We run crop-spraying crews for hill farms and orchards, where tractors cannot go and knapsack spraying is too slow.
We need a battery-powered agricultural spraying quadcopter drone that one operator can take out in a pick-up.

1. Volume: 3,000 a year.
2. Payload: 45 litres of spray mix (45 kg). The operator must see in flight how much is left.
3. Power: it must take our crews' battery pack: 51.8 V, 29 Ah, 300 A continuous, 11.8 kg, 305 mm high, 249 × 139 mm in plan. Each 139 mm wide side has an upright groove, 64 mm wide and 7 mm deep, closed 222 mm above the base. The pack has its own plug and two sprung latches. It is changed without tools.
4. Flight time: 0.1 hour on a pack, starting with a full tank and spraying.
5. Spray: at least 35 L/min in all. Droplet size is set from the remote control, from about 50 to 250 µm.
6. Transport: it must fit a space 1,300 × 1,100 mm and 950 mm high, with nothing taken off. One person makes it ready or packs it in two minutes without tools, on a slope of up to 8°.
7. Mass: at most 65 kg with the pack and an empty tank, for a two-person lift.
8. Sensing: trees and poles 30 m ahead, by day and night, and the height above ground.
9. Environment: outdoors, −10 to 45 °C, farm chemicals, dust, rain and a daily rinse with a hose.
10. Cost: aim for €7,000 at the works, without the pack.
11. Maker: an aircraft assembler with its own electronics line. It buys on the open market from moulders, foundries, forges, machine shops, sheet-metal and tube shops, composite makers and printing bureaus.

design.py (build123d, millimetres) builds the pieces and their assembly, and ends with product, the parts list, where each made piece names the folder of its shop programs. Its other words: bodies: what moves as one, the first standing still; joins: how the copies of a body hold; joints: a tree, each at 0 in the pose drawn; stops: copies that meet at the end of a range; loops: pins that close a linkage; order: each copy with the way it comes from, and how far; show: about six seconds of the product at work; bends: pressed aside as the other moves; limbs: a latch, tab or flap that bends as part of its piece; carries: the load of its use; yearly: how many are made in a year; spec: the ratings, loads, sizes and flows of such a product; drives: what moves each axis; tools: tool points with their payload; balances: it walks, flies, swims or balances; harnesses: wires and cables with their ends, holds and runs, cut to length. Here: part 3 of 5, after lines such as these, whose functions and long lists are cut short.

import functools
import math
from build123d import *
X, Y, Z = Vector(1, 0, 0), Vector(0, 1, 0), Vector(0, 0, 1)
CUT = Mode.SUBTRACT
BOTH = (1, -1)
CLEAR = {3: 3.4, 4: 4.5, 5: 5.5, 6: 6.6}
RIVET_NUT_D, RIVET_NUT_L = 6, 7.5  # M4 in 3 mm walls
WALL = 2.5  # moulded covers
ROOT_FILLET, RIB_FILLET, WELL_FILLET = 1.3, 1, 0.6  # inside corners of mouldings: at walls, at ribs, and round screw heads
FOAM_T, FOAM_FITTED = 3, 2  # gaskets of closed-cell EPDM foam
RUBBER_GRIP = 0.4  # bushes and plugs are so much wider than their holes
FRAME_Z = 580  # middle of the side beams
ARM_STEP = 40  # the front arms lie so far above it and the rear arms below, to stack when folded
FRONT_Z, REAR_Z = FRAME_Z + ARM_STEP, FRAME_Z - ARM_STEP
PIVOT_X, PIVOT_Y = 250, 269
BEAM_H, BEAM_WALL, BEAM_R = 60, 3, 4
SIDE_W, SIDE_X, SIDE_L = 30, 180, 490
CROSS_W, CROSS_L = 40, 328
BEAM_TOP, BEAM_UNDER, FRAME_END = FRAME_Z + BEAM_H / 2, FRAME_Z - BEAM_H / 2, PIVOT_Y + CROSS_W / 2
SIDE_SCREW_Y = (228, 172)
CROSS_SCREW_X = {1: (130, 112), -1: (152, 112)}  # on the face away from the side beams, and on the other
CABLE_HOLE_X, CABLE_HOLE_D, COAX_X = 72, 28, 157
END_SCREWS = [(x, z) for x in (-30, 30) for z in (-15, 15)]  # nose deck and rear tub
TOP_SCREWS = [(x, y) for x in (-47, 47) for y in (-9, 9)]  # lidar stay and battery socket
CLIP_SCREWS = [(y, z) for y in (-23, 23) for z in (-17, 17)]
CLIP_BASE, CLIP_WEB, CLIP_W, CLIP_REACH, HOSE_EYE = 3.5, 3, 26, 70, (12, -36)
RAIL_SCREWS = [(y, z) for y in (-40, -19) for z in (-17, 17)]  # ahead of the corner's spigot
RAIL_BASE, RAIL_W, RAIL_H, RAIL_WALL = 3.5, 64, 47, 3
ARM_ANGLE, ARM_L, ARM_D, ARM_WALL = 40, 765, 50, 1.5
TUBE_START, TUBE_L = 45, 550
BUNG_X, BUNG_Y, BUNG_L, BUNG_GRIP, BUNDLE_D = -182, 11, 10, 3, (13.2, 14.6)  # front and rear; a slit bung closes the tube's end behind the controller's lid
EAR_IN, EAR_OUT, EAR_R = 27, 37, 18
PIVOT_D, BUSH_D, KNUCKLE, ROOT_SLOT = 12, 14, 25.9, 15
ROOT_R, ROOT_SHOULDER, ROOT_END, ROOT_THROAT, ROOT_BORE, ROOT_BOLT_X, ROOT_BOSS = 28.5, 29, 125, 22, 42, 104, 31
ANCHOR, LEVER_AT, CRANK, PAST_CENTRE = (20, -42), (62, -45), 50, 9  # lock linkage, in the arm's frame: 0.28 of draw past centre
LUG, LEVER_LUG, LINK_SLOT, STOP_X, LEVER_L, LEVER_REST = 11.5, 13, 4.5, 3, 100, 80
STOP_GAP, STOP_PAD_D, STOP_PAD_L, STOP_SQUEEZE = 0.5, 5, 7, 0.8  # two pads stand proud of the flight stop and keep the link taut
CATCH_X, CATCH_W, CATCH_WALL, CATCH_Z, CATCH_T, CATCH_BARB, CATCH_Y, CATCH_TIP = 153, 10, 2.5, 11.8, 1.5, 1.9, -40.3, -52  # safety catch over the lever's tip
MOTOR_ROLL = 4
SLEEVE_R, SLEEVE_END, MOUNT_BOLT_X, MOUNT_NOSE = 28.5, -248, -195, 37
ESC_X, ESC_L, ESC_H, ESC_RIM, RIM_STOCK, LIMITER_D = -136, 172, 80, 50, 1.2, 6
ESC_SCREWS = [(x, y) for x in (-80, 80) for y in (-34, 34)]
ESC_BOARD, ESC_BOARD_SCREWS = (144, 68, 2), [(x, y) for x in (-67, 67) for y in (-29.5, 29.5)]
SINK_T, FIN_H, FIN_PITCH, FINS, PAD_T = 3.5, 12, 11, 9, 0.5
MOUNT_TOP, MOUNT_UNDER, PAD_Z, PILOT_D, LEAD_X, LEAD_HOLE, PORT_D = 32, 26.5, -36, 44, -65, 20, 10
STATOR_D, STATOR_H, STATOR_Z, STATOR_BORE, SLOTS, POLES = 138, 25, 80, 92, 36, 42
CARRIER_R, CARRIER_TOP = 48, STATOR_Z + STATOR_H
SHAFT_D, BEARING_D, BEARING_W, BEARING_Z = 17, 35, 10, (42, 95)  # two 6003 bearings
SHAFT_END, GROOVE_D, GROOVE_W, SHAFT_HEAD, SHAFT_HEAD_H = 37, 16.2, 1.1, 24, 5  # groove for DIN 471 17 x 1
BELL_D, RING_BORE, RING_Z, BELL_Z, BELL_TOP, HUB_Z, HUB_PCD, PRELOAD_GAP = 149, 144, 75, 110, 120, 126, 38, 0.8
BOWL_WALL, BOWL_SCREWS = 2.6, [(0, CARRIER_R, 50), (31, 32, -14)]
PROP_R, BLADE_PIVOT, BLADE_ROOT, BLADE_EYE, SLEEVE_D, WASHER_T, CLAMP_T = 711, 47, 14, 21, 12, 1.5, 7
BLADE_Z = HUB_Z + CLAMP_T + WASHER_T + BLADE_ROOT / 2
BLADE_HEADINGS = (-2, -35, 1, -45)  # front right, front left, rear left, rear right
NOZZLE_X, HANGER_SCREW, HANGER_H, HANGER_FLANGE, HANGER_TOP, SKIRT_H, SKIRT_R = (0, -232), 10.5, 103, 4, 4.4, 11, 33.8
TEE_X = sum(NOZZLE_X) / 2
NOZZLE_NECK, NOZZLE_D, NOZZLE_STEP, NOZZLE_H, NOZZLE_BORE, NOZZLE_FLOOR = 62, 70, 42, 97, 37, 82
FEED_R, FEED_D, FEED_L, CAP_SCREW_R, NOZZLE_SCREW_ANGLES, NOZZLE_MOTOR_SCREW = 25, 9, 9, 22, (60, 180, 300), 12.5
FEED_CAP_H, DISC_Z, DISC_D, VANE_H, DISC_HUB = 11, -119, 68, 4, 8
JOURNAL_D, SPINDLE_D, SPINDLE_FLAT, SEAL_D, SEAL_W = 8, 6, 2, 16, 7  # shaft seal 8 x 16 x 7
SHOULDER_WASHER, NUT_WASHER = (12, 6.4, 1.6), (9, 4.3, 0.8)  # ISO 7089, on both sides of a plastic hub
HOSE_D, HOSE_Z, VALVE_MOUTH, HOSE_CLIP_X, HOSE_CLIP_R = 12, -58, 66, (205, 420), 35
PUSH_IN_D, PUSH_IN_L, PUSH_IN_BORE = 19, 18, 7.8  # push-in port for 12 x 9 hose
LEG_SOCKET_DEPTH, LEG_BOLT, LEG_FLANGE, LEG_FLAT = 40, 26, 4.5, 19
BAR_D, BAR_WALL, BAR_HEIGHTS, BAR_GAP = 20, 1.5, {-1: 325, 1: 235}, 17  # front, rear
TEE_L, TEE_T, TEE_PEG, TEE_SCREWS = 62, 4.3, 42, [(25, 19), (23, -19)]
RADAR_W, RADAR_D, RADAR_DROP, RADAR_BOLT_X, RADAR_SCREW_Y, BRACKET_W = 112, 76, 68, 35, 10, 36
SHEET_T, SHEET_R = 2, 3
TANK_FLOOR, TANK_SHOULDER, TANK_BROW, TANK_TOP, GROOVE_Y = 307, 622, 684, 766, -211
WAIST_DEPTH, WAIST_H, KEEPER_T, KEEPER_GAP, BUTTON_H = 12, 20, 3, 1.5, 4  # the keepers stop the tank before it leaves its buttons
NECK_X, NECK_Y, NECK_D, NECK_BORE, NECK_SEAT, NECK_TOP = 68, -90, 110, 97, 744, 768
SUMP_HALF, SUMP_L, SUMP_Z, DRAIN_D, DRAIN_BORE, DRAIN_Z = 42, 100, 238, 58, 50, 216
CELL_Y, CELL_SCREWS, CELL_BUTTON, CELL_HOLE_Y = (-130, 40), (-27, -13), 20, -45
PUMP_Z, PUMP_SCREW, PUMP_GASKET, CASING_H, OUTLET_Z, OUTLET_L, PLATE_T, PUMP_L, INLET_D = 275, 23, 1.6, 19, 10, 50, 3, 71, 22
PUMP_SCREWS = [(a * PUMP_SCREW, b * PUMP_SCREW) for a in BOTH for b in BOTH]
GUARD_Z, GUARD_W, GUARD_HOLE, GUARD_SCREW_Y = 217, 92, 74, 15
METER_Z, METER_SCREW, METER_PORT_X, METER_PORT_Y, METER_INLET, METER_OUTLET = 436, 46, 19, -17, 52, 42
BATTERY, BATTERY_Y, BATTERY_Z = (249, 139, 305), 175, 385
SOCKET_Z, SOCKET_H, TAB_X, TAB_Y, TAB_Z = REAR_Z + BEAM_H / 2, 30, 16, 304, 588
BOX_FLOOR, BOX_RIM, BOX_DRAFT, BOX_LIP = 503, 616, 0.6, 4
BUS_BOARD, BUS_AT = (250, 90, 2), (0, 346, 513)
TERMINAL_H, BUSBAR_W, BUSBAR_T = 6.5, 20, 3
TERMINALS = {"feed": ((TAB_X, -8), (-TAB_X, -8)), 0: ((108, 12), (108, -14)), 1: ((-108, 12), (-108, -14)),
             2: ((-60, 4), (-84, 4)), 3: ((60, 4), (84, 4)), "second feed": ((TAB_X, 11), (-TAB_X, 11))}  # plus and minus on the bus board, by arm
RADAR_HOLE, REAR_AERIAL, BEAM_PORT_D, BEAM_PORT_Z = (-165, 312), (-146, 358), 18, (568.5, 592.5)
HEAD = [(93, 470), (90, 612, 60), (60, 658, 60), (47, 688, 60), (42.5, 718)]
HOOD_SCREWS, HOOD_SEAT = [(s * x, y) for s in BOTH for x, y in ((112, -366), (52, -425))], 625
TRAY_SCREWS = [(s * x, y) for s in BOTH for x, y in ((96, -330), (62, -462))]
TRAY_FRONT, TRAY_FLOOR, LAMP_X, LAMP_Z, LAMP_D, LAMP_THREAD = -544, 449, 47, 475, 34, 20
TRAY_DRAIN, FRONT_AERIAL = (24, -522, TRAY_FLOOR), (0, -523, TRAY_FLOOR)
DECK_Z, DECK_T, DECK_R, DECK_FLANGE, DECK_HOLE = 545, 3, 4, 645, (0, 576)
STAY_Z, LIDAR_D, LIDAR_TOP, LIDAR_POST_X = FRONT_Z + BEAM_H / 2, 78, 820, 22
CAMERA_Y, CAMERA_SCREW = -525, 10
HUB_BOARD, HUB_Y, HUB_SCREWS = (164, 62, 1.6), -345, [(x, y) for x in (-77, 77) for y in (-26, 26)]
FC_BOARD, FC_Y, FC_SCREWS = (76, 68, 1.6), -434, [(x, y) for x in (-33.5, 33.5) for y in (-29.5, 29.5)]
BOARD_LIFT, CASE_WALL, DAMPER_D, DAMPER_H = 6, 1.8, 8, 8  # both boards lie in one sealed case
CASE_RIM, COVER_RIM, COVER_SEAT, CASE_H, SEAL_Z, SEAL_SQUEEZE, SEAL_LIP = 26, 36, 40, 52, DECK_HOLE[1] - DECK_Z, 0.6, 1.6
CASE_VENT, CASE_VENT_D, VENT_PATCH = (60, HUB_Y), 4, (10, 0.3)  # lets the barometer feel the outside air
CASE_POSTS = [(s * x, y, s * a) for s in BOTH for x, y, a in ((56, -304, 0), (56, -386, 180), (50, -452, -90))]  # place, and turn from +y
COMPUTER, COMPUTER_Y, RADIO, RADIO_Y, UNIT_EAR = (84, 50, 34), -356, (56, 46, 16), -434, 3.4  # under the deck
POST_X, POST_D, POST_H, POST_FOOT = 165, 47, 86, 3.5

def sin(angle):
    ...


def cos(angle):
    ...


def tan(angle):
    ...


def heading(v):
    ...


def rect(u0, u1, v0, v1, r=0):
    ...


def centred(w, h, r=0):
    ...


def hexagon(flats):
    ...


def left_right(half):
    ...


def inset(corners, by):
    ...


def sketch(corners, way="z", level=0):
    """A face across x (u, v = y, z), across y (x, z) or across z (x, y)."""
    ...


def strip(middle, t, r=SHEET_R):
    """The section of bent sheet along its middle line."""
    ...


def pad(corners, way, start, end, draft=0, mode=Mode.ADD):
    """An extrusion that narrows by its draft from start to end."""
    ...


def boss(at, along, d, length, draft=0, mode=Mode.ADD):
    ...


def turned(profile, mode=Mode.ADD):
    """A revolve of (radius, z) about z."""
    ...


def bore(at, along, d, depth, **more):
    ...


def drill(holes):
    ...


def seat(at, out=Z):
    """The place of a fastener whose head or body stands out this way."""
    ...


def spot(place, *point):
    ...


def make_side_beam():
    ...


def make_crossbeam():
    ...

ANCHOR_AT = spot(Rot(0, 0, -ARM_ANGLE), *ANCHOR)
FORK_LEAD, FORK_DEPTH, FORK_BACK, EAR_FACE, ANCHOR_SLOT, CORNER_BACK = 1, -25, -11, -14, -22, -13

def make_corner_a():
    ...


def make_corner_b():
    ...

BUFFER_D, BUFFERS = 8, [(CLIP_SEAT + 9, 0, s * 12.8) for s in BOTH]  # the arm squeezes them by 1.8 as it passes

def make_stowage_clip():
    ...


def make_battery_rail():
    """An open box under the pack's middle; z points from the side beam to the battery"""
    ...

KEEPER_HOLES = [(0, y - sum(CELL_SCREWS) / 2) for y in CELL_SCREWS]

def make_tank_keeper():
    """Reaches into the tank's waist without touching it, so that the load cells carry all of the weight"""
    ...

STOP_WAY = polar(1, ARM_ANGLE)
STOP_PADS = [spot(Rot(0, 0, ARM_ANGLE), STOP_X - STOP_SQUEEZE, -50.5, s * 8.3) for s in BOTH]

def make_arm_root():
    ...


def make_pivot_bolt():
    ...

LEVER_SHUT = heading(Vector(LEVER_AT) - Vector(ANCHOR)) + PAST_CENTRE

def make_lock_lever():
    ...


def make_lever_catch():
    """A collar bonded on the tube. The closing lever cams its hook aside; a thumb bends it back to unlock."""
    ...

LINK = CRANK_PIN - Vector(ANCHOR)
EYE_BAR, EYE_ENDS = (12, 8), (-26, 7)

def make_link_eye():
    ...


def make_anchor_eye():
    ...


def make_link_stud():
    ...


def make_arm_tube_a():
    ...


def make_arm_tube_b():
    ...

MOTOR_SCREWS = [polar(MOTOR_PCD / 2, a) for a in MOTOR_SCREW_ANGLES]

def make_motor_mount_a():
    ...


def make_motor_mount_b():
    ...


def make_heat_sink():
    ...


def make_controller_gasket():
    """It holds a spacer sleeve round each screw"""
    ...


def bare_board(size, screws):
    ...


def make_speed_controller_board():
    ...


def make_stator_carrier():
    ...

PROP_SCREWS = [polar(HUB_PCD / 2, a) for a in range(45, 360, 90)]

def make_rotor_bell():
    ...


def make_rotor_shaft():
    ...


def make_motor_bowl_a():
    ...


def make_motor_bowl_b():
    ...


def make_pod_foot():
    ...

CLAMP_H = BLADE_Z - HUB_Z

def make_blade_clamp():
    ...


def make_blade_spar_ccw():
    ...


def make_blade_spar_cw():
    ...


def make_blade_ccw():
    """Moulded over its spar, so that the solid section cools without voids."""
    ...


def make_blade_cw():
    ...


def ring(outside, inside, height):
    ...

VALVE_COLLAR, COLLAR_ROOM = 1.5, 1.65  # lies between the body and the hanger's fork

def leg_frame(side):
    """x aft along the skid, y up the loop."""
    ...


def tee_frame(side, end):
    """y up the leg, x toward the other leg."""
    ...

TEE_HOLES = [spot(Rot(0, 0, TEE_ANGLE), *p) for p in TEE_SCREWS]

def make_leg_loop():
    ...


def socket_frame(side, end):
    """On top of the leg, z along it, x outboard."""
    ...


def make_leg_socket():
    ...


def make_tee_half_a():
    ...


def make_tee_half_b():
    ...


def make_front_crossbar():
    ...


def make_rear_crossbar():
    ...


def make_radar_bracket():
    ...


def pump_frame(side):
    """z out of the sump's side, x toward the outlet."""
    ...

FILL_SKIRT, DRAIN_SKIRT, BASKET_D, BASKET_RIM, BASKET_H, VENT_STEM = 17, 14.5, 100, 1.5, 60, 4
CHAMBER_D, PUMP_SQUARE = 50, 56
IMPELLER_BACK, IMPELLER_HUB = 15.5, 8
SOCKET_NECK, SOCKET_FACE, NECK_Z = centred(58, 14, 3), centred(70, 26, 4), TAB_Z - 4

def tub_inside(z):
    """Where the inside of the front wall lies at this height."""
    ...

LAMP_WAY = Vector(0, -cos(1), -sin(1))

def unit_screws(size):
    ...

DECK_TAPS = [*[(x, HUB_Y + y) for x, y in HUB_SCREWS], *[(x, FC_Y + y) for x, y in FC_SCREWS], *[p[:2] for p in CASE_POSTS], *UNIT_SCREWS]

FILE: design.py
CASE_X, CASE_Y = (HUB_BOARD[0] / 2 + 3.5, FC_BOARD[0] / 2 + 5.5), (HUB_Y + HUB_BOARD[1] / 2 + 3.5, HUB_Y - HUB_BOARD[1] / 2 - 3.5, FC_Y - FC_BOARD[1] / 2 - 5.5)
CASE = left_right([(CASE_X[0], CASE_Y[0], 6), (CASE_X[0], CASE_Y[1], 6), (CASE_X[1], CASE_Y[1], 4), (CASE_X[1], CASE_Y[2], 6)])
CASE_PORTS = {  # place on the wall, the way out, and the lead's diameter
    "payload": ((0, CASE_Y[0]), Y, 7), "trunk": ((CASE_X[0], -326), X, 7), "computer": ((CASE_X[1], -398), X, 5), "radio": ((-CASE_X[1], -400), -X, 3.2),
    **{f"{name} {s}": ((s * x, y), -Y if y == CASE_Y[1] else s * X, d) for s in BOTH for name, x, y, d in (
        ("cells", CASE_X[0], -350, 3.2), ("lamp", 65, CASE_Y[1], 3.2), ("status", 74, CASE_Y[1], 3.2), ("antenna", CASE_X[1], -412, 2))}}
SEAL_HOLES = [bore(Vector(*at, SEAL_Z) + out * SEAL_LIP, -out, d, 6) for at, out, d in CASE_PORTS.values()]


def make_hub_tray():
    """The lower half of the case"""
    with BuildPart() as tray:
        pad(CASE, "z", CASE_RIM, 0, 1)
        fillet(tray.edges().group_by(Axis.Z)[0], 1.5 * CASE_WALL)
        pad(inset(CASE, CASE_WALL), "z", CASE_RIM, CASE_WALL, 1, CUT)
        for x, y in HUB_SCREWS:
            boss((x, HUB_Y + y, BOARD_LIFT), -Z, 7, 5, -1)
        fillet(tray.faces().filter_by(Axis.Z).sort_by(Axis.Z)[1].edges(), CASE_WALL / 2)
        with Locations(*DECK_TAPS[:8]):
            Hole(CLEAR[3] / 2)
    return tray.part


def case_seal_moulding():
    with BuildPart() as seal:
        for s, rim in zip(BOTH, (COVER_RIM, CASE_RIM)):
            edge = rim + s * 2.5
            with BuildPart(mode=Mode.PRIVATE) as groove:
                pad(inset(CASE, -0.05), "z", rim + s * SEAL_SQUEEZE, edge, -2)
                pad(inset(CASE, CASE_WALL + 0.05), "z", rim + s * SEAL_SQUEEZE, edge, 2, CUT)
            pad(inset(CASE, -SEAL_LIP), "z", SEAL_Z, edge, 1)
            pad(inset(CASE, CASE_WALL + SEAL_LIP), "z", SEAL_Z, edge, -1, CUT)
            add(groove.part, mode=CUT)
    return seal.part


def make_case_seal():
    """Soft silicone between both rims, round every lead. The knife cuts by which the leads go in are left out"""
    with BuildPart() as seal:
        add(case_seal_moulding())
        drill(SEAL_HOLES)
    return seal.part


def make_flight_controller_board():
    return bare_board(FC_BOARD, FC_SCREWS)


def make_flight_controller_cover():
    """The finned upper half of the case"""
    with BuildPart() as ear:
        pad(left_right([(5, -7.5), (5, 4.5, 4)]), "z", COVER_SEAT, COVER_SEAT + WALL, 2)
    with BuildPart() as cover:
        pad(inset(CASE, -0.15), "z", COVER_SEAT, CASE_H, 1.5)
        fillet(cover.edges().group_by(Axis.Z)[-1], 3)
        pad(inset(CASE, -0.15), "z", COVER_SEAT, COVER_RIM, 2)
        add([Pos(x, y) * Rot(0, 0, a) * ear.part for x, y, a in CASE_POSTS])
        for x in range(-32, 33, 8):
            pad(rect(x - 1.1, x + 1.1, FC_Y - 32, HUB_Y, 0.8), "z", CASE_H, CASE_H + 4, 3)
        with BuildPart(mode=Mode.PRIVATE) as room:
            pad(inset(CASE, CASE_WALL), "z", COVER_RIM, CASE_H - CASE_WALL, 1.7)
            fillet(room.edges().group_by(Axis.Z)[-1], 1.5)
        add(room.part, mode=CUT)
        with Locations(*[(x, y, COVER_SEAT) for x, y, _ in CASE_POSTS]):
            Hole(CLEAR[3] / 2)
        boss((*CASE_VENT, CASE_H), -Z, CASE_VENT_D, CASE_WALL, -3, CUT)
    return cover.part


POST_SCREWS = [x - POST_X for x in CROSS_SCREW_X[1]]

def make_antenna_post():
    with BuildPart() as post:
        with BuildSketch():
            RegularPolygon(POST_D / 2, 8, major_radius=False, rotation=22.5)
            fillet(vertices(), 12)
        extrude(amount=POST_H, taper=5.5)
        fillet(post.edges().group_by(Axis.Z)[-1], 3)
        pad(rect(POST_SCREWS[1] - 8, -10, -13, 13, 6), "z", 0, POST_FOOT, 0.7)
        with BuildPart(mode=Mode.PRIVATE) as gussets:
            for s in BOTH:
                pad(rect(POST_SCREWS[1], -15, s * 9, s * 11.8), "z", 0, 16, 1)
            pad([(POST_SCREWS[1] + 1, 0), (-30, 13), (-10, 13), (-10, 0)], "y", -15, 15, mode=Mode.INTERSECT)
        add(gussets.part)
        fillet(post.edges(Select.NEW), RIB_FILLET)
        boss((0, 0, 0), Z, POST_D - 3.6, POST_H - WALL, 5.5, CUT)
        fillet(post.faces().filter_by(Axis.Z).sort_by(Axis.Z)[-2].edges(), ROOT_FILLET)
        with Locations(*[(x, 0) for x in POST_SCREWS]):
            Hole(CLEAR[5] / 2)
    return post.part


# Standard parts

CAP_HEAD = {3: 5.5, 4: 7, 5: 8.5, 6: 10}
BUTTON_HEAD = {3: 5.7, 4: 7.6, 5: 9.5, 8: 14}
NUT = {4: (7, 3.2, 5), 5: (8, 4.7, 6.2), 8: (13, 6.8, 9.2), 10: (16, 8.4, 11.4)}  # flats, plain height, height with the nylon insert


def cap_screw(m, length):
    with BuildPart() as screw:
        turned([(0, m), (CAP_HEAD[m] / 2, m), (CAP_HEAD[m] / 2, 0), (m / 2, 0), (m / 2, -length), (0, -length)])
        pad(hexagon(0.8 * m), "z", m, m / 2, mode=CUT)
    return screw.part


def button_screw(m, length):
    with BuildPart() as screw:
        turned([(0, 0.55 * m), (0.42 * m, 0.55 * m), (BUTTON_HEAD[m] / 2, 0.14 * m), (BUTTON_HEAD[m] / 2, 0), (m / 2, 0), (m / 2, -length), (0, -length)])
        pad(hexagon(0.62 * m), "z", 0.55 * m, 0.2 * m, mode=CUT)
    return screw.part


def tapping_screw(d, length):
    with BuildPart() as screw:
        turned([(0, 0.83 * d), (0.62 * d, 0.83 * d), (0.95 * d, 0.48 * d), (0.95 * d, 0), (d / 2, 0), (d / 2, 0.8 * d - length), (0.1 * d, -length), (0, -length)])
    return screw.part


def nut(m, kind):
    flats, high, locking = NUT[m]
    with BuildPart() as part:
        pad(hexagon(flats), "z", 0, high)
        if kind == "ISO10511":
            boss((0, 0, high), Z, 0.94 * flats, locking - high, 18)
        boss((0, 0, 0), Z, m, locking, mode=CUT)
    return part.part


def fastener(name):
    kind, size = name.split()
    sizes = [float(v) for v in size.lstrip("M").split("x")]
    return {"ISO4762": cap_screw, "ISO7380": button_screw, "TAPPING": tapping_screw}[kind](*sizes) if sizes[1:] else nut(sizes[0], kind)


def shoulder_screw(shoulder, thread):
    with BuildPart() as screw:
        turned([(0, shoulder + 4.5), (5, shoulder + 4.5), (5, shoulder + 0.1), (2.99, shoulder + 0.1), (2.99, 0), (2.5, 0), (2.5, -thread), (0, -thread)])
        pad(hexagon(3), "z", shoulder + 2.1, shoulder + 4.5, mode=CUT)
    return screw.part


def standoff(m, length, stud):
    with BuildPart() as post:
        pad(hexagon(1.5 * m + 1), "z", 0, length)
        boss((0, 0, 0), -Z, m, stud)
        boss((0, 0, length), -Z, m, min(length - 0.8, 10), mode=CUT)
    return post.part


def grommet(hole, inside, panel):
    waist = hole / 2 + 0.065 * (hole - inside)
    with BuildPart() as part:
        turned([(inside / 2, 2, 1), (hole / 2 + 2, 2, 1), (hole / 2 + 2, 0), (waist, 0), (waist, -panel), (max(hole / 2 + 1, waist + 0.5), -panel), (hole / 2, -panel - 2), (inside / 2, -panel - 2, 1)])
    return part.part


def make_pivot_bush():
    with BuildPart() as bush:
        turned([(PIVOT_D / 2 + 0.02, 1), (10, 1), (10, 0), (BUSH_D / 2 + 0.025, 0), (BUSH_D / 2 + 0.025, -7.5), (BUSH_D / 2 - 0.3, -8), (PIVOT_D / 2 + 0.02, -8)])
    return bush.part


def make_motor_stator():
    with BuildPart() as tooth:
        with BuildSketch(Plane.XY.offset(STATOR_Z)):
            Circle(STATOR_D / 2)
            add(sketch(rect(66.5, 70, -4.8, 4.8)), mode=Mode.INTERSECT)
            add(sketch(rect(49, 67, -2, 2)))
        extrude(amount=STATOR_H)
        pad(rect(-4.2, 4.2, STATOR_Z - 4, CARRIER_TOP + 4, 3), "x", 52, 66)  # coil
    with BuildPart() as stator:
        turned(rect(STATOR_BORE / 2, 50.5, STATOR_Z, CARRIER_TOP))
        with PolarLocations(0, SLOTS):
            add(tooth.part)
    return stator.part


def make_magnet_rotor():
    with BuildPart() as rotor:
        with BuildSketch(Plane.XY.offset(STATOR_Z)):
            Circle(RING_BORE / 2 + 1)
            Circle(STATOR_D / 2 + 0.5, mode=CUT)
            with PolarLocations(RING_BORE / 2 - 2, POLES):
                Rectangle(4.4, 1.6, mode=CUT)
        extrude(amount=STATOR_H)
        turned(rect(RING_BORE / 2, BELL_D / 2, RING_Z, BELL_Z))
    return rotor.part


def make_circlip():
    with BuildPart() as clip:
        turned(rect(GROOVE_D / 2, 10.4, 0, 1))
        pad(rect(0, 12, -1, 1), "z", 0, 1, mode=CUT)
    return clip.part


def make_thermal_pad():
    return bare_board((*ESC_BOARD[:2], PAD_T), ESC_BOARD_SCREWS)


NOZZLE_MOTOR_L, SPINDLE_THREAD = 70, 7.2


def make_nozzle_motor():
    with BuildPart() as motor:
        turned([(JOURNAL_D / 2 + 0.05, -2), (5.95, -2), (5.95, 0), (18, 0), (18, NOZZLE_MOTOR_L, 2), (0, NOZZLE_MOTOR_L), (0, 50.1), (10.3, 50.1), (10.3, 9.9), (JOURNAL_D / 2 + 0.05, 9.9)])
        for s in BOTH:
            boss((0, s * NOZZLE_MOTOR_SCREW, 0), Z, 3, 6.5, mode=CUT)
    return motor.part


SPINDLE_END = NOZZLE_FLOOR + DISC_Z - DISC_HUB


def motor_rotor(r, low, high, hub_end, hub_l):
    """Its journal ends in a shoulder, then comes the flatted seat of the hub, then the thread."""
    shoulder, step, tip = hub_end + hub_l + SHOULDER_WASHER[2], hub_end + 0.5, hub_end - SPINDLE_THREAD
    with BuildPart() as rotor:
        turned([(0, high), (r, high), (r, low), (JOURNAL_D / 2, low), (JOURNAL_D / 2, shoulder + 0.3), (JOURNAL_D / 2 - 0.1, shoulder), (SPINDLE_D / 2, shoulder), (SPINDLE_D / 2, step), (2, step), (2, tip), (0, tip)])
        pad(rect(SPINDLE_FLAT + 0.01, 5, -5, 5), "z", hub_end, hub_end + hub_l + 0.5, mode=CUT)
    return rotor.part


def make_nozzle_motor_rotor():
    return motor_rotor(10, 10, 50, SPINDLE_END, DISC_HUB)


def make_shaft_seal():
    with BuildPart() as seal:
        turned([(4.5, 0), (SEAL_D / 2 + 0.1, 0), (SEAL_D / 2 + 0.1, SEAL_W), (6.8, SEAL_W), (6.8, 2), (5.4, 2), (5.4, 6), (JOURNAL_D / 2, 6), (JOURNAL_D / 2, 4.5)])
    return seal.part


VALVE_Z = HOSE_Z - PAD_Z + HANGER_H


def push_in(mouth, inward, length):
    """A port with its release collar, drawn with the hose's end in it"""
    boss(mouth, inward, PUSH_IN_D - 3, 3)
    boss(Vector(mouth) + inward * 3, inward, PUSH_IN_D, length - 3)


def make_anti_drip_valve():
    with BuildPart() as valve:
        boss((FEED_R, 0, 0), -Z, FEED_D - 2.3, FEED_L)
        for z in (0, -FEED_L / 2 - 1):  # the spigot's lands on both sides of its O-ring
            boss((FEED_R, 0, z), -Z, FEED_D - 0.1, FEED_L / 2 - 1)
        pad(rect(21, 31, -8, 8, 1), "z", 0, VALVE_COLLAR)
        pad(rect(20.95, 31, -5.5, 5.5, 2.5), "z", 0, 10)
        pad(rect(21.5, 50, -15, 15, 5), "z", 10, 70)
        for z in (24, 56):
            boss((50, 0, z), X, 22, 4, 15)
        boss((37, 0, 70), Z, PUSH_IN_D + 1, VALVE_Z - 60)
        push_in((VALVE_MOUTH, 0, VALVE_Z), -X, VALVE_MOUTH - 37)
        for at, along, d, length in (((FEED_R, 0, -FEED_L), Z, 5, 35), ((FEED_R, 0, 22), X, PUSH_IN_BORE, 12), ((37, 0, 18), Z, 9, VALVE_Z - 13), ((37, 0, VALVE_Z), X, 8, 40)):
            boss(at, along, d, length, mode=CUT)
    return valve.part


TEE_ARM = 30


def make_hose_tee():
    with BuildPart() as tee:
        boss((0, 0, 0), Z, 11, PAD_Z - HOSE_Z)
        boss((0, 0, PAD_Z - HOSE_Z), Z, 5, 5.5)
        Box(PUSH_IN_D + 1, PUSH_IN_D + 1, PUSH_IN_D + 1)
        for out in (X, -X, -Y):
            push_in(out * TEE_ARM, -out, TEE_ARM - PUSH_IN_D / 2)
        boss((-TEE_ARM, 0, 0), X, PUSH_IN_BORE, 2 * TEE_ARM, mode=CUT)
        boss((0, 0, 0), -Y, PUSH_IN_BORE - 0.2, TEE_ARM, mode=CUT)
    return tee.part


def make_hose_clip():
    with BuildPart() as clip:
        for grow, mode in ((5, Mode.ADD), (0, CUT)):
            boss((-5, 0, 0), X, ARM_D + grow, 10, mode=mode)
            boss((-5, -HOSE_CLIP_R, 0), X, HOSE_D + grow, 10, mode=mode)
        pad(rect(20, 30, -0.5, 0.5), "x", -5, 5, mode=CUT)
    return clip.part


MOTOR_FACE, MOTOR_FLANGE = CASING_H + PLATE_T, 4


def make_pump_motor():
    with BuildPart() as motor:
        pad(centred(PUMP_SQUARE, PUMP_SQUARE, 5), "z", MOTOR_FACE, MOTOR_FACE + MOTOR_FLANGE)
        turned([(0, MOTOR_FACE), (27.5, MOTOR_FACE), (27.5, PUMP_L, 4), (0, PUMP_L)])
        turned([(0, MOTOR_FACE), (10.8, MOTOR_FACE), (10.8, 29), (JOURNAL_D / 2 + 0.05, 29), (JOURNAL_D / 2 + 0.05, 35.9), (12.3, 35.9), (12.3, 56.1), (0, 56.1)], CUT)
        with Locations(*PUMP_SCREWS):
            Hole(CLEAR[4] / 2)
        for s in BOTH:
            boss((s * GUARD_SCREW_Y, 0, PUMP_L), -Z, 4, 8, mode=CUT)
    return motor.part


def make_pump_motor_rotor():
    return motor_rotor(12, 36, 56, IMPELLER_HUB, IMPELLER_BACK - IMPELLER_HUB)


def o_ring(inside, cord):
    with BuildPart() as seal:
        Torus((inside + cord) / 2, cord / 2)
    return seal.part


def make_tank_nut():
    with BuildPart() as part:
        turned([(2, PUMP_GASKET), (4.5, PUMP_GASKET), (4.5, 0), (3, 0), (3, -13), (0, -13), (0, -12), (2, -12)])
    return part.part


def make_flow_meter():
    with BuildPart() as meter:
        pad(centred(66, 76, 8), "y", -PUMP_GASKET, -31)
        pad(centred(14, 2 * METER_SCREW + 14, 6), "y", -PUMP_GASKET, -PUMP_GASKET - 3)
        for s in BOTH:
            boss((0, 0, s * METER_SCREW), -Y, CLEAR[4], 5, mode=CUT)
            push_in((s * METER_PORT_X, METER_PORT_Y, -METER_INLET), Z, PUSH_IN_L)
            push_in((s * METER_PORT_X, METER_PORT_Y, METER_OUTLET), -Z, PUSH_IN_L)
            boss((s * METER_PORT_X, METER_PORT_Y, -METER_INLET), Z, PUSH_IN_BORE, METER_INLET + METER_OUTLET, mode=CUT)
    return meter.part


def make_level_switch():
    with BuildPart() as switch:
        turned([(0, 12), (6, 12), (6, 7), (11, 7, 1), (11, 0), (8.1, 0), (8.1, -6), (7, -7), (7, -30, 2), (0, -30)])
    return switch.part


CELL_FOOT = 6


def make_load_cell():
    with BuildPart() as cell:
        pad([(-35, 0), (-5, 0), (-5, 1.5), (35, 1.5), (35, TANK_SHOULDER - BEAM_TOP), (5, TANK_SHOULDER - BEAM_TOP), (5, 10), (-5, 10), (-5, CELL_FOOT), (-35, CELL_FOOT)], "x", -11, 11)
        boss((0, CELL_BUTTON, TANK_SHOULDER - BEAM_TOP), Z, 13, BUTTON_H, 30)
        with Locations(*[(0, y) for y in CELL_SCREWS]):
            Hole(CLEAR[4] / 2)
    return cell.part


RAIL_HALF = (BEAM_H - 6) / 2 - (SIDE_X - SIDE_W / 2 - BATTERY[0] / 2) * tan(0.6)  # at the pack's side
GROOVE_X, PAWL_Z, PAWL_W, PAWL_H, PAWL_OUT = SIDE_X - SIDE_W / 2 - RAIL_H - 0.5, FRAME_Z - RAIL_HALF - 0.3, 30, 16, 6.5


def make_battery():
    """It hangs on the ledges of its grooves; the plug head stands clear of the socket's housing."""
    w, d, h = BATTERY
    back, top, half = BATTERY_Y + d / 2, BATTERY_Z + h, RAIL_W / 2 - 0.2
    groove = left_right([(half + 8, BATTERY_Z), (half, BATTERY_Z + 30), (half, FRAME_Z + RAIL_HALF)])
    with BuildPart() as battery:
        pad(rect(-w / 2, w / 2, back - d, back, 10), "z", BATTERY_Z, top)
        chamfer(battery.edges().group_by(Axis.Z)[-1] + battery.edges().group_by(Axis.Z)[0], 4)
        extrude(sketch(rect(-w, w, 0, 2 * back), "z", top - 40) - sketch(inset(rect(-w / 2, w / 2, back - d, back, 10), 1), "z", top - 40), 1.5, dir=Z, mode=CUT)  # seam of the lid
        pad(rect(-42, 42, back - 20, PIVOT_Y + 16, 6), "z", SOCKET_Z + SOCKET_H + 1, top - 8)  # plug head
        pad(strip(left_right([(62, top - 2), (52, top + 30)]), 10, 8), "y", BATTERY_Y - 13, BATTERY_Y + 13)  # handle
        pad(rect(-35, 35, top + 19, top + 27, 3), "y", BATTERY_Y - 7, BATTERY_Y + 7)  # its trigger draws both pawls in
        boss((0, back - 28, top), Z, 18, 1.5)  # power button
        add(socket_contacts(0.1), mode=CUT)
        for s in BOTH:
            pad([(BATTERY_Y + y, z) for y, z in groove], "x", s * GROOVE_X, s * w, mode=CUT)
            pad(inset(rect(BATTERY_Y - PAWL_W / 2, BATTERY_Y + PAWL_W / 2, PAWL_Z - PAWL_H, PAWL_Z), -0.1), "x", s * GROOVE_X, s * (GROOVE_X - 20 - PAWL_OUT), mode=CUT)
        for x in range(-90, 91, 30):
            pad(rect(x - 9, x + 9, BATTERY_Z + 25, 580, 4), "y", back, back - 2, mode=CUT)
    return battery.part


def make_battery_pawl():
    """Sprung out of the groove's floor; it rides over the rail and catches under it."""
    with BuildPart() as pawl:
        pad([(-20, 0), (PAWL_OUT, 0), (PAWL_OUT, -3), (0, -PAWL_H), (-20, -PAWL_H)], "y", -PAWL_W / 2, PAWL_W / 2)
    return pawl.part


def socket_contacts(play=0):
    """Two blades, the block of signal pins between them, and two guide pins that enter first."""
    z = SOCKET_Z + SOCKET_H
    with BuildPart() as contacts:
        pad(inset(rect(-3, 3, PIVOT_Y - 9, PIVOT_Y + 9, 1), -play), "z", z, z + 10 + 10 * play)
        for s in BOTH:
            pad(rect(s * TAB_X - 10 - play, s * TAB_X + 10 + play, PIVOT_Y - 1.5, PIVOT_Y + 1.5), "z", z, z + 20 + 10 * play)
            boss((s * 33, PIVOT_Y, z), Z, 6 + 2 * play, 24 + 70 * play)
            boss((s * 33, PIVOT_Y, z + 24), Z, 6, 5, 22)
    return contacts.part


SOCKET_FOOT = 4


def make_battery_socket():
    with BuildPart() as socket:
        pad(rect(-54, 54, PIVOT_Y - 16, PIVOT_Y + 16, 4), "z", SOCKET_Z, SOCKET_Z + SOCKET_FOOT)
        pad(rect(-39, 39, PIVOT_Y - 16, FRAME_END - FOAM_FITTED, 4), "z", SOCKET_Z, SOCKET_Z + SOCKET_H)
        add(socket_contacts())
        pad([(x, z + NECK_Z, r) for x, z, r in SOCKET_NECK], "y", PIVOT_Y, TAB_Y - 11)  # the tabs are moulded in until they are inside the tub
        pad(rect(-3, 3, NECK_Z - 7, NECK_Z + 7), "y", PIVOT_Y, TAB_Y + 9)
        for s in BOTH:
            pad(rect(s * TAB_X - 10, s * TAB_X + 10, PIVOT_Y, TAB_Y + 8), "z", TAB_Z - 8, TAB_Z)
            boss((s * TAB_X, TAB_Y, TAB_Z), -Z, 5, 8, mode=CUT)
        for x, y in TOP_SCREWS:
            boss((x, PIVOT_Y + y, SOCKET_Z), Z, CLEAR[4], SOCKET_FOOT, mode=CUT)
    return socket.part


def make_power_terminal():
    with BuildPart() as terminal:
        pad(centred(10, 10), "z", 0, TERMINAL_H)
        Hole(2.5)
    return terminal.part


def make_radar():
    half = RADAR_W / 2
    with BuildPart() as radar:
        revolve(sketch([(-half + 20, 0), (-half + 20, RADAR_D / 2 + 1.5), (-half + 29, RADAR_D / 2 + 1.5), (-half + 29, RADAR_D / 2), (half, RADAR_D / 2, 4), (half, 0)]), Axis.X)
        pad(centred(RADAR_D + 4, RADAR_D + 4, 16), "x", -half, -half + 23)
        for s in BOTH:
            for e in BOTH:
                boss((s * half, e * RADAR_SCREW_Y, 0), -s * X, 4, 8, mode=CUT)
    return radar.part


LIDAR_Z = STAY_Z + DECK_T


def make_lidar():
    r, neck, top = LIDAR_D / 2, HEAD[-1][1] - LIDAR_Z, LIDAR_TOP - LIDAR_Z
    with BuildPart() as lidar:
        turned([(0, 0), (r - 3, 0), (r - 3, neck - 10), (r, neck - 6), (r, neck + 7), (r - 1, neck + 8), (r, neck + 9), (r, top, r - 3), (0, top)])
        for s in BOTH:
            boss((s * LIDAR_POST_X, 0, 0), Z, 4, 8, mode=CUT)
    return lidar.part


def deck_unit(size):
    """A sealed metal case that hangs by its flange."""
    with BuildPart() as case:
        pad(centred(*size[:2], 4), "z", 0, -size[2])
        pad(centred(size[0] + 16, 28, 3), "z", 0, -UNIT_EAR)
        with Locations(*unit_screws(size)):
            Hole(CLEAR[3] / 2)
    return case.part


AERIAL_BACK = 9


def make_link_aerial():
    with BuildPart() as aerial:
        turned([(0, -AERIAL_BACK), (LAMP_THREAD / 2, -AERIAL_BACK), (LAMP_THREAD / 2, 0), (12.5, 0), (12.5, 6, 1), (6, 12, 3), (4.5, 62, 3), (0, 62)])
    return aerial.part


def make_case_vent():
    with BuildPart() as vent:
        boss((0, 0, 0), Z, *VENT_PATCH)
    return vent.part


DAMPER_STUD = 5


def make_board_damper():
    with BuildPart() as damper:
        turned([(0, -DAMPER_STUD), (1.5, -DAMPER_STUD), (1.5, 0), (DAMPER_D / 2, 0), (DAMPER_D / 2 - 1, DAMPER_H / 2), (DAMPER_D / 2, DAMPER_H), (1.5, DAMPER_H), (1.5, DAMPER_H / 2), (0, DAMPER_H / 2)])
    return damper.part


def make_hood_plug():
    with BuildPart() as plug:
        turned([(0, -4), (3.3, -4), (3.7, -3), (3.7, 0.2), (4.3, 0.2), (4.3, 1, 0.6), (0, 1)])
    return plug.part


def make_camera():
    with BuildPart() as camera:
        pad(centred(30, 24, 3), "z", 0, 32)
        boss((0, -12, 18), -Y, 18, 10)
        for s in BOTH:
            boss((s * CAMERA_SCREW, 0, 0), Z, 3, 7, mode=CUT)
    return camera.part


LAMP_BACK = 14


def make_lamp():
    with BuildPart() as lamp:
        turned([(0, -LAMP_BACK), (LAMP_THREAD / 2, -LAMP_BACK), (LAMP_THREAD / 2, 0), (LAMP_D / 2, 0), (LAMP_D / 2, 18, 2), (12, 18), (12, 15), (0, 15)])
    return lamp.part


def make_lamp_lens():
    with BuildPart() as lens:
        turned([(0, 15), (12, 15), (12, 19, 3), (0, 19)])
    return lens.part


def make_status_light():
    with BuildPart() as light:
        turned([(0, -8), (2.3, -8), (2.58, -7), (2.58, 0), (4, 0), (4, 1.6, 1.2), (0, 1.6)])
    return light.part


PAYLOAD_MOUTH, PAYLOAD_BACK = 3, 12


def make_payload_socket():
    with BuildPart() as socket:
        turned([(0, -PAYLOAD_BACK), (LAMP_THREAD / 2, -PAYLOAD_BACK), (LAMP_THREAD / 2, 0), (12, 0), (12, PAYLOAD_MOUTH, 1), (6.1, PAYLOAD_MOUTH), (6.1, -7.2), (4, -7.2), (4, 1), (0, 1)])
    return socket.part


TIE_MOUNT_H = 4


def make_tie_mount():
    """The bundle lies along x."""
    with BuildPart() as mount:
        pad(centred(19, 19, 2), "z", 0, 1.4)
        pad(centred(10, 6, 1), "z", 0, TIE_MOUNT_H)
        pad(rect(-2.6, 2.6, 1.4, 2.9), "y", -4, 4, mode=CUT)
    return mount.part


def make_panel_nut():
    with BuildPart() as part:
        pad(hexagon(24), "z", 0, 4)
        Hole(LAMP_THREAD / 2)
    return part.part


ANTENNA_Z = 24


def make_antenna():
    with BuildPart() as antenna:
        boss((0, 0, ANTENNA_Z), Z, POST_D - 3.7 - 2 * ANTENNA_Z * tan(5.5), 8, 5.5)
        boss((0, 0, ANTENNA_Z), Z, 24, 55)
    return antenna.part


def rubber_rod(d, length):
    with BuildPart() as rod:
        boss((0, 0, 0), Z, d, length)
    return rod.part


def rubber_bush(hole, inside, length, grip=RUBBER_GRIP):
    r, nose = (hole + grip) / 2, hole / 2 - 0.2
    with BuildPart() as bush:
        turned([(inside / 2, 0), (nose, 0), (r, grip / 2), (r, length - grip / 2), (nose, length), (inside / 2, length)])
    return bush.part


def make_stop_pad():
    """Its foot grips the seat, and its body has room to swell there."""
    with BuildPart() as stop:
        turned([(0, 0), (2.15, 0), (2.15, STOP_PAD_L - 2), (STOP_PAD_D / 2 + 0.1, STOP_PAD_L - 2), (STOP_PAD_D / 2 + 0.1, STOP_PAD_L), (0, STOP_PAD_L)])
    return stop.part


def tube_bung(bundle):
    with BuildPart() as bung:
        boss((-BUNG_L / 2, 0, 0), X, ARM_D - 2 * ARM_WALL + BUNG_GRIP, BUNG_L)
        chamfer(bung.edges().filter_by(GeomType.CIRCLE), 2)
        boss((-BUNG_L / 2, BUNG_Y, 0), X, bundle, BUNG_L, mode=CUT)
    return bung.part


def make_rivet_nut():
    """Without its sunk rim and the bulge behind the wall"""
    with BuildPart() as part:
        turned([(2.3, 0), (RIVET_NUT_D / 2, 0), (RIVET_NUT_D / 2, -RIVET_NUT_L), (2, -RIVET_NUT_L), (2, -BEAM_WALL), (2.3, -BEAM_WALL)])
    return part.part


def make_vent_valve():
    with BuildPart() as valve:
        turned([(0, -2), (4, -1.8), (11, -0.5), (11, 0), (VENT_STEM / 2, 0), (VENT_STEM / 2, WALL), (2.6, WALL), (1, WALL + 3), (0, WALL + 3)])
    return valve.part


SHIM_T = 0.5


def make_blade_spring():
    with BuildPart() as spring:
        turned([(6.1, WASHER_T - 0.7), (12.5, SHIM_T), (12.5, SHIM_T + 0.7), (6.1, WASHER_T)])
    return spring.part


# Places. The arms count front right, front left, rear left, rear right

ARMS, REAR_ARMS = range(4), (2, 3)
SIDE, END = (1, -1, -1, 1), (-1, -1, 1, 1)
HAND = [-SIDE[k] * END[k] for k in ARMS]  # 1: folds anticlockwise, and its rotor turns clockwise
ARM_NAMES = ("front right", "front left", "rear left", "rear right")
CORNER = [Pos(SIDE[k] * PIVOT_X, END[k] * PIVOT_Y, FRAME_Z - END[k] * ARM_STEP) * Rot(90 + 90 * END[k], 0, 0) for k in ARMS]
ARM_HEADING = [heading(Vector(SIDE[k] * cos(ARM_ANGLE), END[k] * sin(ARM_ANGLE))) for k in ARMS]
ARM = [Pos(CORNER[k].position) * Rot(0, 0, ARM_HEADING[k]) for k in ARMS]
ROOT = [ARM[k] * Rot(90 - 90 * HAND[k], 0, 0) for k in ARMS]
LEVER = [p * Pos(*LEVER_AT) * Rot(0, 0, LEVER_SHUT) for p in ROOT]
LOCK_LINK = [p * Pos(*ANCHOR) * Rot(0, 0, heading(LINK)) for p in ROOT]
POD = [ARM[k] * Pos(ARM_L, 0, 0) * Rot(-HAND[k] * MOTOR_ROLL, 0, 0) for k in ARMS]
SINK = [POD[k] * Pos(ESC_X, -HAND[k] * (ESC_RIM + FOAM_FITTED), 0) * Rot(90 * HAND[k], 0, 0) for k in ARMS]
ESC = [p * Rot(180, 0, 0) for p in SINK]
ROTOR = [POD[k] * Rot(0, 0, BLADE_HEADINGS[k] - ARM_HEADING[k]) for k in ARMS]
BLADES = [[p * Rot(0, 0, a) * Pos(BLADE_PIVOT, 0, BLADE_Z) for a in (0, 180)] for p in ROTOR]
ALL_BLADES = [p for pair in BLADES for p in pair]
HANGER = [POD[k] * Pos(x, 0, PAD_Z) * Rot(0, 0, 180 * (x > TEE_X)) for k in REAR_ARMS for x in NOZZLE_X]
NOZZLE = [p * Pos(0, 0, -HANGER_H) for p in HANGER]
HOSE_TEE = [POD[k] * Pos(TEE_X, 0, HOSE_Z) * Rot(0, 0, 90 - 90 * HAND[k]) for k in REAR_ARMS]
HOSE_CLIP = [ROOT[k] * Pos(x, 0, 0) * Rot(20 * HAND[k], 0, 0) for k in REAR_ARMS for x in HOSE_CLIP_X]
CROSSBEAM = [Pos(0, -PIVOT_Y, FRONT_Z), Pos(0, PIVOT_Y, REAR_Z) * Rot(180, 0, 0)]
CLIP = [Pos(s * (SIDE_X + SIDE_W / 2), 0, FRAME_Z) * Rot(0, 0, 90 - 90 * s) for s in BOTH]
RAIL = [Plane((s * (SIDE_X - SIDE_W / 2), BATTERY_Y, FRAME_Z), x_dir=Y, z_dir=-s * X).location for s in BOTH]
LEG_SOCKET = [socket_frame(s, e) for s in BOTH for e in BOTH]
TEE = [tee_frame(s, e) for e in BOTH for s in BOTH]
CROSSBAR = {e: Pos(0, *tuple(tee_frame(1, e).position)[1:]) for e in BOTH}
RADAR = CROSSBAR[1] * Pos(0, 0, -RADAR_DROP)
CELL = [Pos(s * SIDE_X, y, BEAM_TOP) * Rot(0, 0, 180 * (y < CELL_HOLE_Y)) for s in BOTH for y in CELL_Y]
KEEPERS = [Pos(spot(p, 0, sum(CELL_SCREWS) / 2, -BEAM_H - KEEPER_T)) * Rot(0, 0, 180 * (p.position.X < 0)) for p in CELL]
PAWL = [Pos(s * GROOVE_X, BATTERY_Y, PAWL_Z) * Rot(0, 0, 90 - 90 * s) for s in BOTH]
CATCH = [p * Pos(CATCH_X, 0, 0) for p in ROOT]
FILTER_AT = Pos(0, NECK_Y, PUMP_Z)
PUMP = [pump_frame(s) for s in BOTH]
METER = Pos(0, GROOVE_Y, METER_Z)
FILL_CAP, DRAIN_CAP = Pos(NECK_X, NECK_Y, NECK_TOP + BASKET_RIM), Pos(0, NECK_Y, DRAIN_Z - 0.8) * Rot(180, 0, 0)
TERMINAL = [Pos(BUS_AT) * Pos(x, y, BUS_BOARD[2]) for pair in TERMINALS.values() for x, y in pair]
LAMP = [seat((s * LAMP_X, TRAY_FRONT, LAMP_Z), LAMP_WAY) for s in BOTH]
POST = [Pos(s * POST_X, -PIVOT_Y, STAY_Z) * Rot(0, 0, 90 - 90 * s) for s in BOTH]
PAYLOAD_SOCKET = seat((DECK_HOLE[0], -FRAME_END, DECK_HOLE[1]), Y)
TIE_MOUNT = [CORNER[k] * Plane((-SIDE[k] * 74, CORNER_BACK, 4), x_dir=SIDE[k] * X, z_dir=Y).location for k in ARMS[:2]]
GLAND = [seat((SIDE[k] * CABLE_HOLE_X, FRAME_END + BEAM_WALL, REAR_Z), Y) for k in REAR_ARMS]
BEAM_GLAND = [seat((s * SIDE_X, tub_inside(z), z), Y) for s in BOTH for z in BEAM_PORT_Z]  # front right arm, trunk, front left arm, aerial
AERIAL = [seat(FRONT_AERIAL, -Z), seat((*REAR_AERIAL, BOX_FLOOR), -Z)]
TUB_SCREWS = [seat((x, tub_inside(REAR_Z + z - 3), REAR_Z + z), Y) for x, z in END_SCREWS]
UNDER_DECK = [Pos(0, y, DECK_Z - DECK_T) for y in (COMPUTER_Y, RADIO_Y)]
HUBS = [*[(p * Pos(0, 0, DISC_Z), DISC_HUB) for p in NOZZLE], *[(p * Pos(0, 0, IMPELLER_BACK), IMPELLER_BACK - IMPELLER_HUB) for p in PUMP]]
RIVET_NUTS = [  # in fours: clips, rails, load cells, keepers, both crossbeams' ends and tops, nose tray, hood
    *[p * seat((0, y, z), X) for p in CLIP for y, z in CLIP_SCREWS], *[p * Pos(x, y) for p in RAIL for x, y in RAIL_SCREWS],
    *[p * seat((0, y, z), out) for z, out in ((0, Z), (-BEAM_H, -Z)) for p in CELL for y in CELL_SCREWS],
    *[p * seat((x, -CROSS_W / 2, z), -Y) for p in CROSSBEAM for x, z in END_SCREWS], *[Pos(p.position + (x, y, BEAM_H / 2)) for p in CROSSBEAM for x, y in TOP_SCREWS],
    *[seat((x, y, DECK_Z - DECK_T), -Z) for x, y in TRAY_SCREWS], *[Pos(x, y, DECK_Z) for x, y in HOOD_SCREWS]]
POD_PORTS = [seat((-54.5, 0, 6), X), *[seat((x, 0, PAD_Z + 12), -Z) for x in NOZZLE_X[::-1]]]  # end wall, inner and outer nozzle
HUB, FC = Pos(0, HUB_Y, DECK_Z), Pos(0, FC_Y, DECK_Z)
RING_LUG = 1  # thickness of a cable lug under its screw

FASTENERS = {
    "Frame screw": "ISO7380 M5x10", "Leg socket screw": "ISO4762 M5x14", "Leg bolt": "ISO4762 M5x45", "Leg nut": "ISO10511 M5",
    "Tee screw": "ISO4762 M4x16", "Tee nut": "ISO10511 M4", "Radar bolt": "ISO4762 M4x30", "Radar nut": "ISO10511 M4", "Radar screw": "ISO7380 M4x8",
    "Clip screw": "ISO7380 M4x12", "Rail screw": "ISO7380 M4x12", "Load cell screw": "ISO7380 M4x14", "Keeper screw": "ISO7380 M4x10",
    "Pivot nut": "ISO10511 M10", "Link nut": "ISO4032 M5", "Tube bolt": "ISO4762 M5x65",
    "Motor screw": "ISO4762 M6x20", "Heat sink screw": "ISO4762 M4x14", "Controller board screw": "ISO7380 M3x8", "Bowl screw": "ISO7380 M4x8",
    "Pod foot screw": "ISO7380 M5x12", "Propeller screw": "ISO4762 M6x45", "Blade bolt": "ISO7380 M8x45", "Blade nut": "ISO10511 M8",
    "Hanger screw": "ISO7380 M5x12", "Nozzle screw": "ISO7380 M4x10", "Nozzle motor screw": "ISO4762 M3x20", "Feed cap screw": "ISO7380 M3x16", "Disc nut": "ISO10511 M4",
    "Impeller nut": "ISO10511 M4", "Pump screw": "ISO4762 M4x35", "Guard screw": "ISO7380 M4x8", "Flow meter screw": "ISO7380 M4x10",
    "Tub screw": "ISO7380 M4x12", "Bus board screw": "TAPPING 2.9x9.5", "Socket screw": "ISO7380 M4x12", "Busbar screw": "ISO7380 M5x8", "Terminal screw": "ISO7380 M5x6",
    "Rear cover screw": "TAPPING 4.2x13", "Deck screw": "ISO7380 M4x10", "Stay screw": "ISO7380 M4x10", "Lidar post screw": "ISO7380 M4x10", "Camera screw": "ISO7380 M3x8",
    "Hub screw": "ISO7380 M3x12", "Flight board screw": "ISO7380 M3x5", "Flight cover screw": "ISO7380 M3x8", "Unit screw": "ISO7380 M3x6", "Tray screw": "ISO7380 M4x10", "Hood screw": "ISO7380 M4x10",
    "Antenna post screw": "ISO7380 M5x12"}


def copies(piece, places):
    """A piece, or the fastener of that name, at each of the places."""
    shape = fastener(FASTENERS[piece]) if isinstance(piece, str) else piece
    return [place * shape for place in places]


if __name__ == "__main__":
    assembly = Compound(children=[
        *copies(make_crossbeam(), CROSSBEAM),  # Crossbeam
        *copies(make_side_beam(), [Pos(s * SIDE_X, 0, FRAME_Z) * Rot(0, 90 - 90 * s, 0) for s in BOTH]),  # Side beam

        *copies(make_corner_a(), [CORNER[0], CORNER[3]]),  # Corner A
        *copies(make_corner_b(), CORNER[1:3]),  # Corner B
        *copies("Frame screw", [*[CROSSBEAM[n] * seat((e * x, 0, s * BEAM_H / 2), s * Z) for n, s in ((0, -1), (1, -1), (1, 1)) for e in BOTH for x in CROSS_SCREW_X[s]],
                                *[seat((s * SIDE_X, e * y, BEAM_TOP)) for s in BOTH for e in BOTH for y in SIDE_SCREW_Y]]),  # Frame screw
        *copies(make_rivet_nut(), RIVET_NUTS),  # Rivet nut
        *copies(rubber_bush(6, 4.6, 10), [seat((s * COAX_X, -PIVOT_Y, STAY_Z), -Z) for s in BOTH]),  # Coax bush
        *copies(make_tie_mount(), TIE_MOUNT),  # Tie mount
        *copies(make_stowage_clip(), CLIP),  # Stowage clip
        *copies("Clip screw", [p * seat((CLIP_BASE, y, z), X) for p in CLIP for y, z in CLIP_SCREWS]),  # Clip screw
        *copies(rubber_rod(BUFFER_D, CLIP_W), [p * seat(Vector(at) - Y * CLIP_W / 2, Y) for p in CLIP for at in BUFFERS]),  # Clip buffer
        *copies(make_battery_rail(), RAIL),  # Battery rail
        *copies("Rail screw", [p * Pos(x, y, RAIL_BASE) for p in RAIL for x, y in RAIL_SCREWS]),  # Rail screw
        *copies(make_load_cell(), CELL),  # Load cell
        *copies("Load cell screw", [p * Pos(0, y, CELL_FOOT) for p in CELL for y in CELL_SCREWS]),  # Load cell screw
        *copies(make_tank_keeper(), KEEPERS),  # Tank keeper
        *copies("Keeper screw", [p * seat(at, -Z) for p in KEEPERS for at in KEEPER_HOLES]),  # Keeper screw

        *copies(make_leg_socket(), LEG_SOCKET),  # Leg socket
        *copies("Leg socket screw", [seat((s * SIDE_X, e * y, BEAM_UNDER - LEG_FLANGE), -Z) for s in BOTH for e in BOTH for y in SIDE_SCREW_Y]),  # Leg socket screw
        *copies(make_leg_loop(), [leg_frame(s) for s in BOTH]),  # Leg loop
        *copies("Leg bolt", [socket_frame(s, e) * seat((0, -s * e * LEG_FLAT, -LEG_BOLT), -s * e * Y) for s in BOTH for e in BOTH]),  # Leg bolt
        *copies("Leg nut", [socket_frame(s, e) * seat((0, s * e * LEG_FLAT, -LEG_BOLT), s * e * Y) for s in BOTH for e in BOTH]),  # Leg nut
        CROSSBAR[-1] * make_front_crossbar(),  # Front crossbar-1
        CROSSBAR[1] * make_rear_crossbar(),  # Rear crossbar-1
        *copies(make_tee_half_a(), TEE),  # Tee half A
        *copies(make_tee_half_b(), TEE),  # Tee half B
        *copies("Tee screw", [p * seat(h + Z * TEE_T) for p in TEE for h in TEE_HOLES]),  # Tee screw
        *copies("Tee nut", [p * seat(h - Z * TEE_T, -Z) for p in TEE for h in TEE_HOLES]),  # Tee nut
        CROSSBAR[1] * make_radar_bracket(),  # Radar bracket-1
        RADAR * make_radar(),  # Radar-1
        *copies("Radar bolt", [CROSSBAR[1] * Pos(s * RADAR_BOLT_X, 0, BAR_D / 2) for s in BOTH]),  # Radar bolt
        *copies("Radar nut", [CROSSBAR[1] * seat((s * RADAR_BOLT_X, 0, -BAR_D / 2 - SHEET_T), -Z) for s in BOTH]),  # Radar nut
        *copies("Radar screw", [RADAR * seat((s * (RADAR_W / 2 + SHEET_T), e * RADAR_SCREW_Y, 0), s * X) for s in BOTH for e in BOTH]),  # Radar screw

        *copies(make_arm_root(), ROOT),  # Arm root
        *copies(make_pivot_bush(), [p * seat((0, 0, s * KNUCKLE), s * Z) for p in ARM for s in BOTH]),  # Pivot bush
        *copies(make_pivot_bolt(), [p * seat((0, 0, -EAR_OUT), -Z) for p in CORNER]),  # Pivot bolt
        *copies("Pivot nut", [p * Pos(0, 0, EAR_OUT) for p in CORNER]),  # Pivot nut
        *copies(make_lock_lever(), LEVER),  # Lock lever
        *copies(make_stop_pad(), [p * seat(at, STOP_WAY) for p in ROOT for at in STOP_PADS]),  # Stop pad
        *copies(make_lever_catch(), CATCH),  # Lever catch
        *copies(shoulder_screw(6, 8), [p * seat((0, 0, s * LEVER_LUG), s * Z) for p in LEVER for s in BOTH]),  # Lever screw
        *copies(make_anchor_eye(), [p * Rot(0, 0, 180) for p in LOCK_LINK]),  # Anchor eye
        *copies(make_link_stud(), [p * Pos(LINK.length / 2, 0, 0) * Rot(0, 90, 30) for p in LOCK_LINK]),  # Link stud
        *copies("Link nut", [p * Pos(LINK.length + EYE_ENDS[0], 0, 0) * Rot(0, -90, 30) for p in LOCK_LINK]),  # Link nut
        *copies(make_link_eye(), [p * Pos(LINK.length, 0, 0) for p in LOCK_LINK]),  # Link eye
        *copies(shoulder_screw(16, 9.5), [p * Pos(CRANK, 0, -LINK_SLOT) for p in LEVER]),  # Link screw
        *copies(shoulder_screw(16, 9.5), [CORNER[k] * Pos(SIDE[k] * ANCHOR_AT.X, ANCHOR_AT.Y, -LINK_SLOT) for k in ARMS]),  # Anchor screw
        *copies(make_arm_tube_a(), [p * Pos(TUBE_START, 0, 0) for p in ARM[::2]]),  # Arm tube A
        *copies(make_arm_tube_b(), [p * Pos(TUBE_START, 0, 0) for p in ARM[1::2]]),  # Arm tube B
        *copies(tube_bung(BUNDLE_D[0]), [POD[k] * Rot(90 - 90 * HAND[k], 0, 0) * Pos(BUNG_X, 0, 0) for k in ARMS[:2]]),  # Front bung
        *copies(tube_bung(BUNDLE_D[1]), [POD[k] * Rot(90 - 90 * HAND[k], 0, 0) * Pos(BUNG_X, 0, 0) for k in REAR_ARMS]),  # Rear bung
        *copies("Tube bolt", [p for k in ARMS for p in (ROOT[k] * Pos(ROOT_BOLT_X, 0, ROOT_BOSS), POD[k] * Pos(MOUNT_BOLT_X, 0, ROOT_BOSS))]),  # Tube bolt

        *copies(make_motor_mount_a(), POD[::2]),  # Motor mount A
        *copies(make_motor_mount_b(), POD[1::2]),  # Motor mount B
        *copies(rubber_bush(LEAD_HOLE, 15.4, 11, 1.2), [p * Pos(LEAD_X, 0, 22) for p in POD]),  # Phase grommet
        *copies(rubber_bush(PORT_D, 4.6, 12), [p * q for p in POD[2:] for q in POD_PORTS[1:]]),  # Nozzle bush
        *copies(rubber_bush(PORT_D, 4.6, 6), [*[p * POD_PORTS[0] for p in POD[2:]], *[seat((s * SIDE_X, CELL_HOLE_Y, BEAM_TOP), -Z) for s in BOTH]]),  # Lead bush
        *copies(rubber_rod(PORT_D + RUBBER_GRIP, 6), [p * q for p in POD[:2] for q in POD_PORTS[:2]]),  # Blind plug
        *copies(make_controller_gasket(), [p * Pos(0, 0, -(FOAM_T + FOAM_FITTED) / 2) for p in SINK]),  # Controller gasket
        *copies(ring(LIMITER_D, 4.2, FOAM_FITTED), [p * Pos(x, y, -FOAM_FITTED) for p in SINK for x, y in ESC_SCREWS]),  # Gasket spacer
        *copies(make_heat_sink(), SINK),  # Heat sink
        *copies("Heat sink screw", [p * Pos(x, y, SINK_T) for p in SINK for x, y in ESC_SCREWS]),  # Heat sink screw
        *copies(make_thermal_pad(), ESC),  # Thermal pad
        *copies(make_speed_controller_board(), [p * Pos(0, 0, PAD_T) for p in ESC]),  # Speed controller board
        *copies("Controller board screw", [p * Pos(x, y, PAD_T + ESC_BOARD[2]) for p in ESC for x, y in ESC_BOARD_SCREWS]),  # Controller board screw
        *copies(make_stator_carrier(), POD),  # Stator carrier
        *copies("Motor screw", [p * seat(h + Z * MOUNT_UNDER, -Z) for p in POD for h in MOTOR_SCREWS]),  # Motor screw
        *copies(make_motor_stator(), POD),  # Motor stator
        *copies(ring(BEARING_D, 23.2, BEARING_W), [p * Pos(0, 0, z) for p in POD for z in BEARING_Z]),  # Bearing outer ring
        *copies(ring(22.8, SHAFT_D, BEARING_W), [p * Pos(0, 0, z) for p in POD for z in BEARING_Z]),  # Bearing inner ring
        *copies(ring(22.6, SHAFT_D + 0.3, PRELOAD_GAP), [p * Pos(0, 0, CARRIER_TOP) for p in ROTOR]),  # Wave washer
        *copies(make_circlip(), [p * Pos(0, 0, BEARING_Z[0] - 1) for p in ROTOR]),  # Circlip
        *copies(make_rotor_shaft(), ROTOR),  # Rotor shaft
        *copies(make_rotor_bell(), ROTOR),  # Rotor bell
        *copies(make_magnet_rotor(), ROTOR),  # Magnet rotor
        *copies(make_motor_bowl_a(), POD),  # Motor bowl A
        *copies(make_motor_bowl_b(), POD),  # Motor bowl B
        *copies("Bowl screw", [p * seat((x, s * (y + BOWL_WALL), z), s * Y) for p in POD for s in BOTH for x, y, z in BOWL_SCREWS]),  # Bowl screw
        *copies(make_pod_foot(), [p * Pos(0, 0, PAD_Z) for p in POD[:2]]),  # Pod foot
        *copies("Pod foot screw", [p * seat((s * HANGER_SCREW, 0, PAD_Z - 3), -Z) for p in POD[:2] for s in BOTH]),  # Pod foot screw

        *copies(make_blade_clamp(), [p * Pos(0, 0, BLADE_Z) * Rot(a, 0, 0) * Pos(0, 0, -CLAMP_H) for p in ROTOR for a in (0, 180)]),  # Blade clamp
        *copies("Propeller screw", [p * Pos(h + Z * (BLADE_Z + CLAMP_H)) for p in ROTOR for h in PROP_SCREWS]),  # Propeller screw
        *copies(make_blade_cw(), BLADES[0] + BLADES[2]),  # Blade CW
        *copies(make_blade_ccw(), BLADES[1] + BLADES[3]),  # Blade CCW
        *copies(make_blade_spar_cw(), BLADES[0] + BLADES[2]),  # Blade spar CW
        *copies(make_blade_spar_ccw(), BLADES[1] + BLADES[3]),  # Blade spar CCW
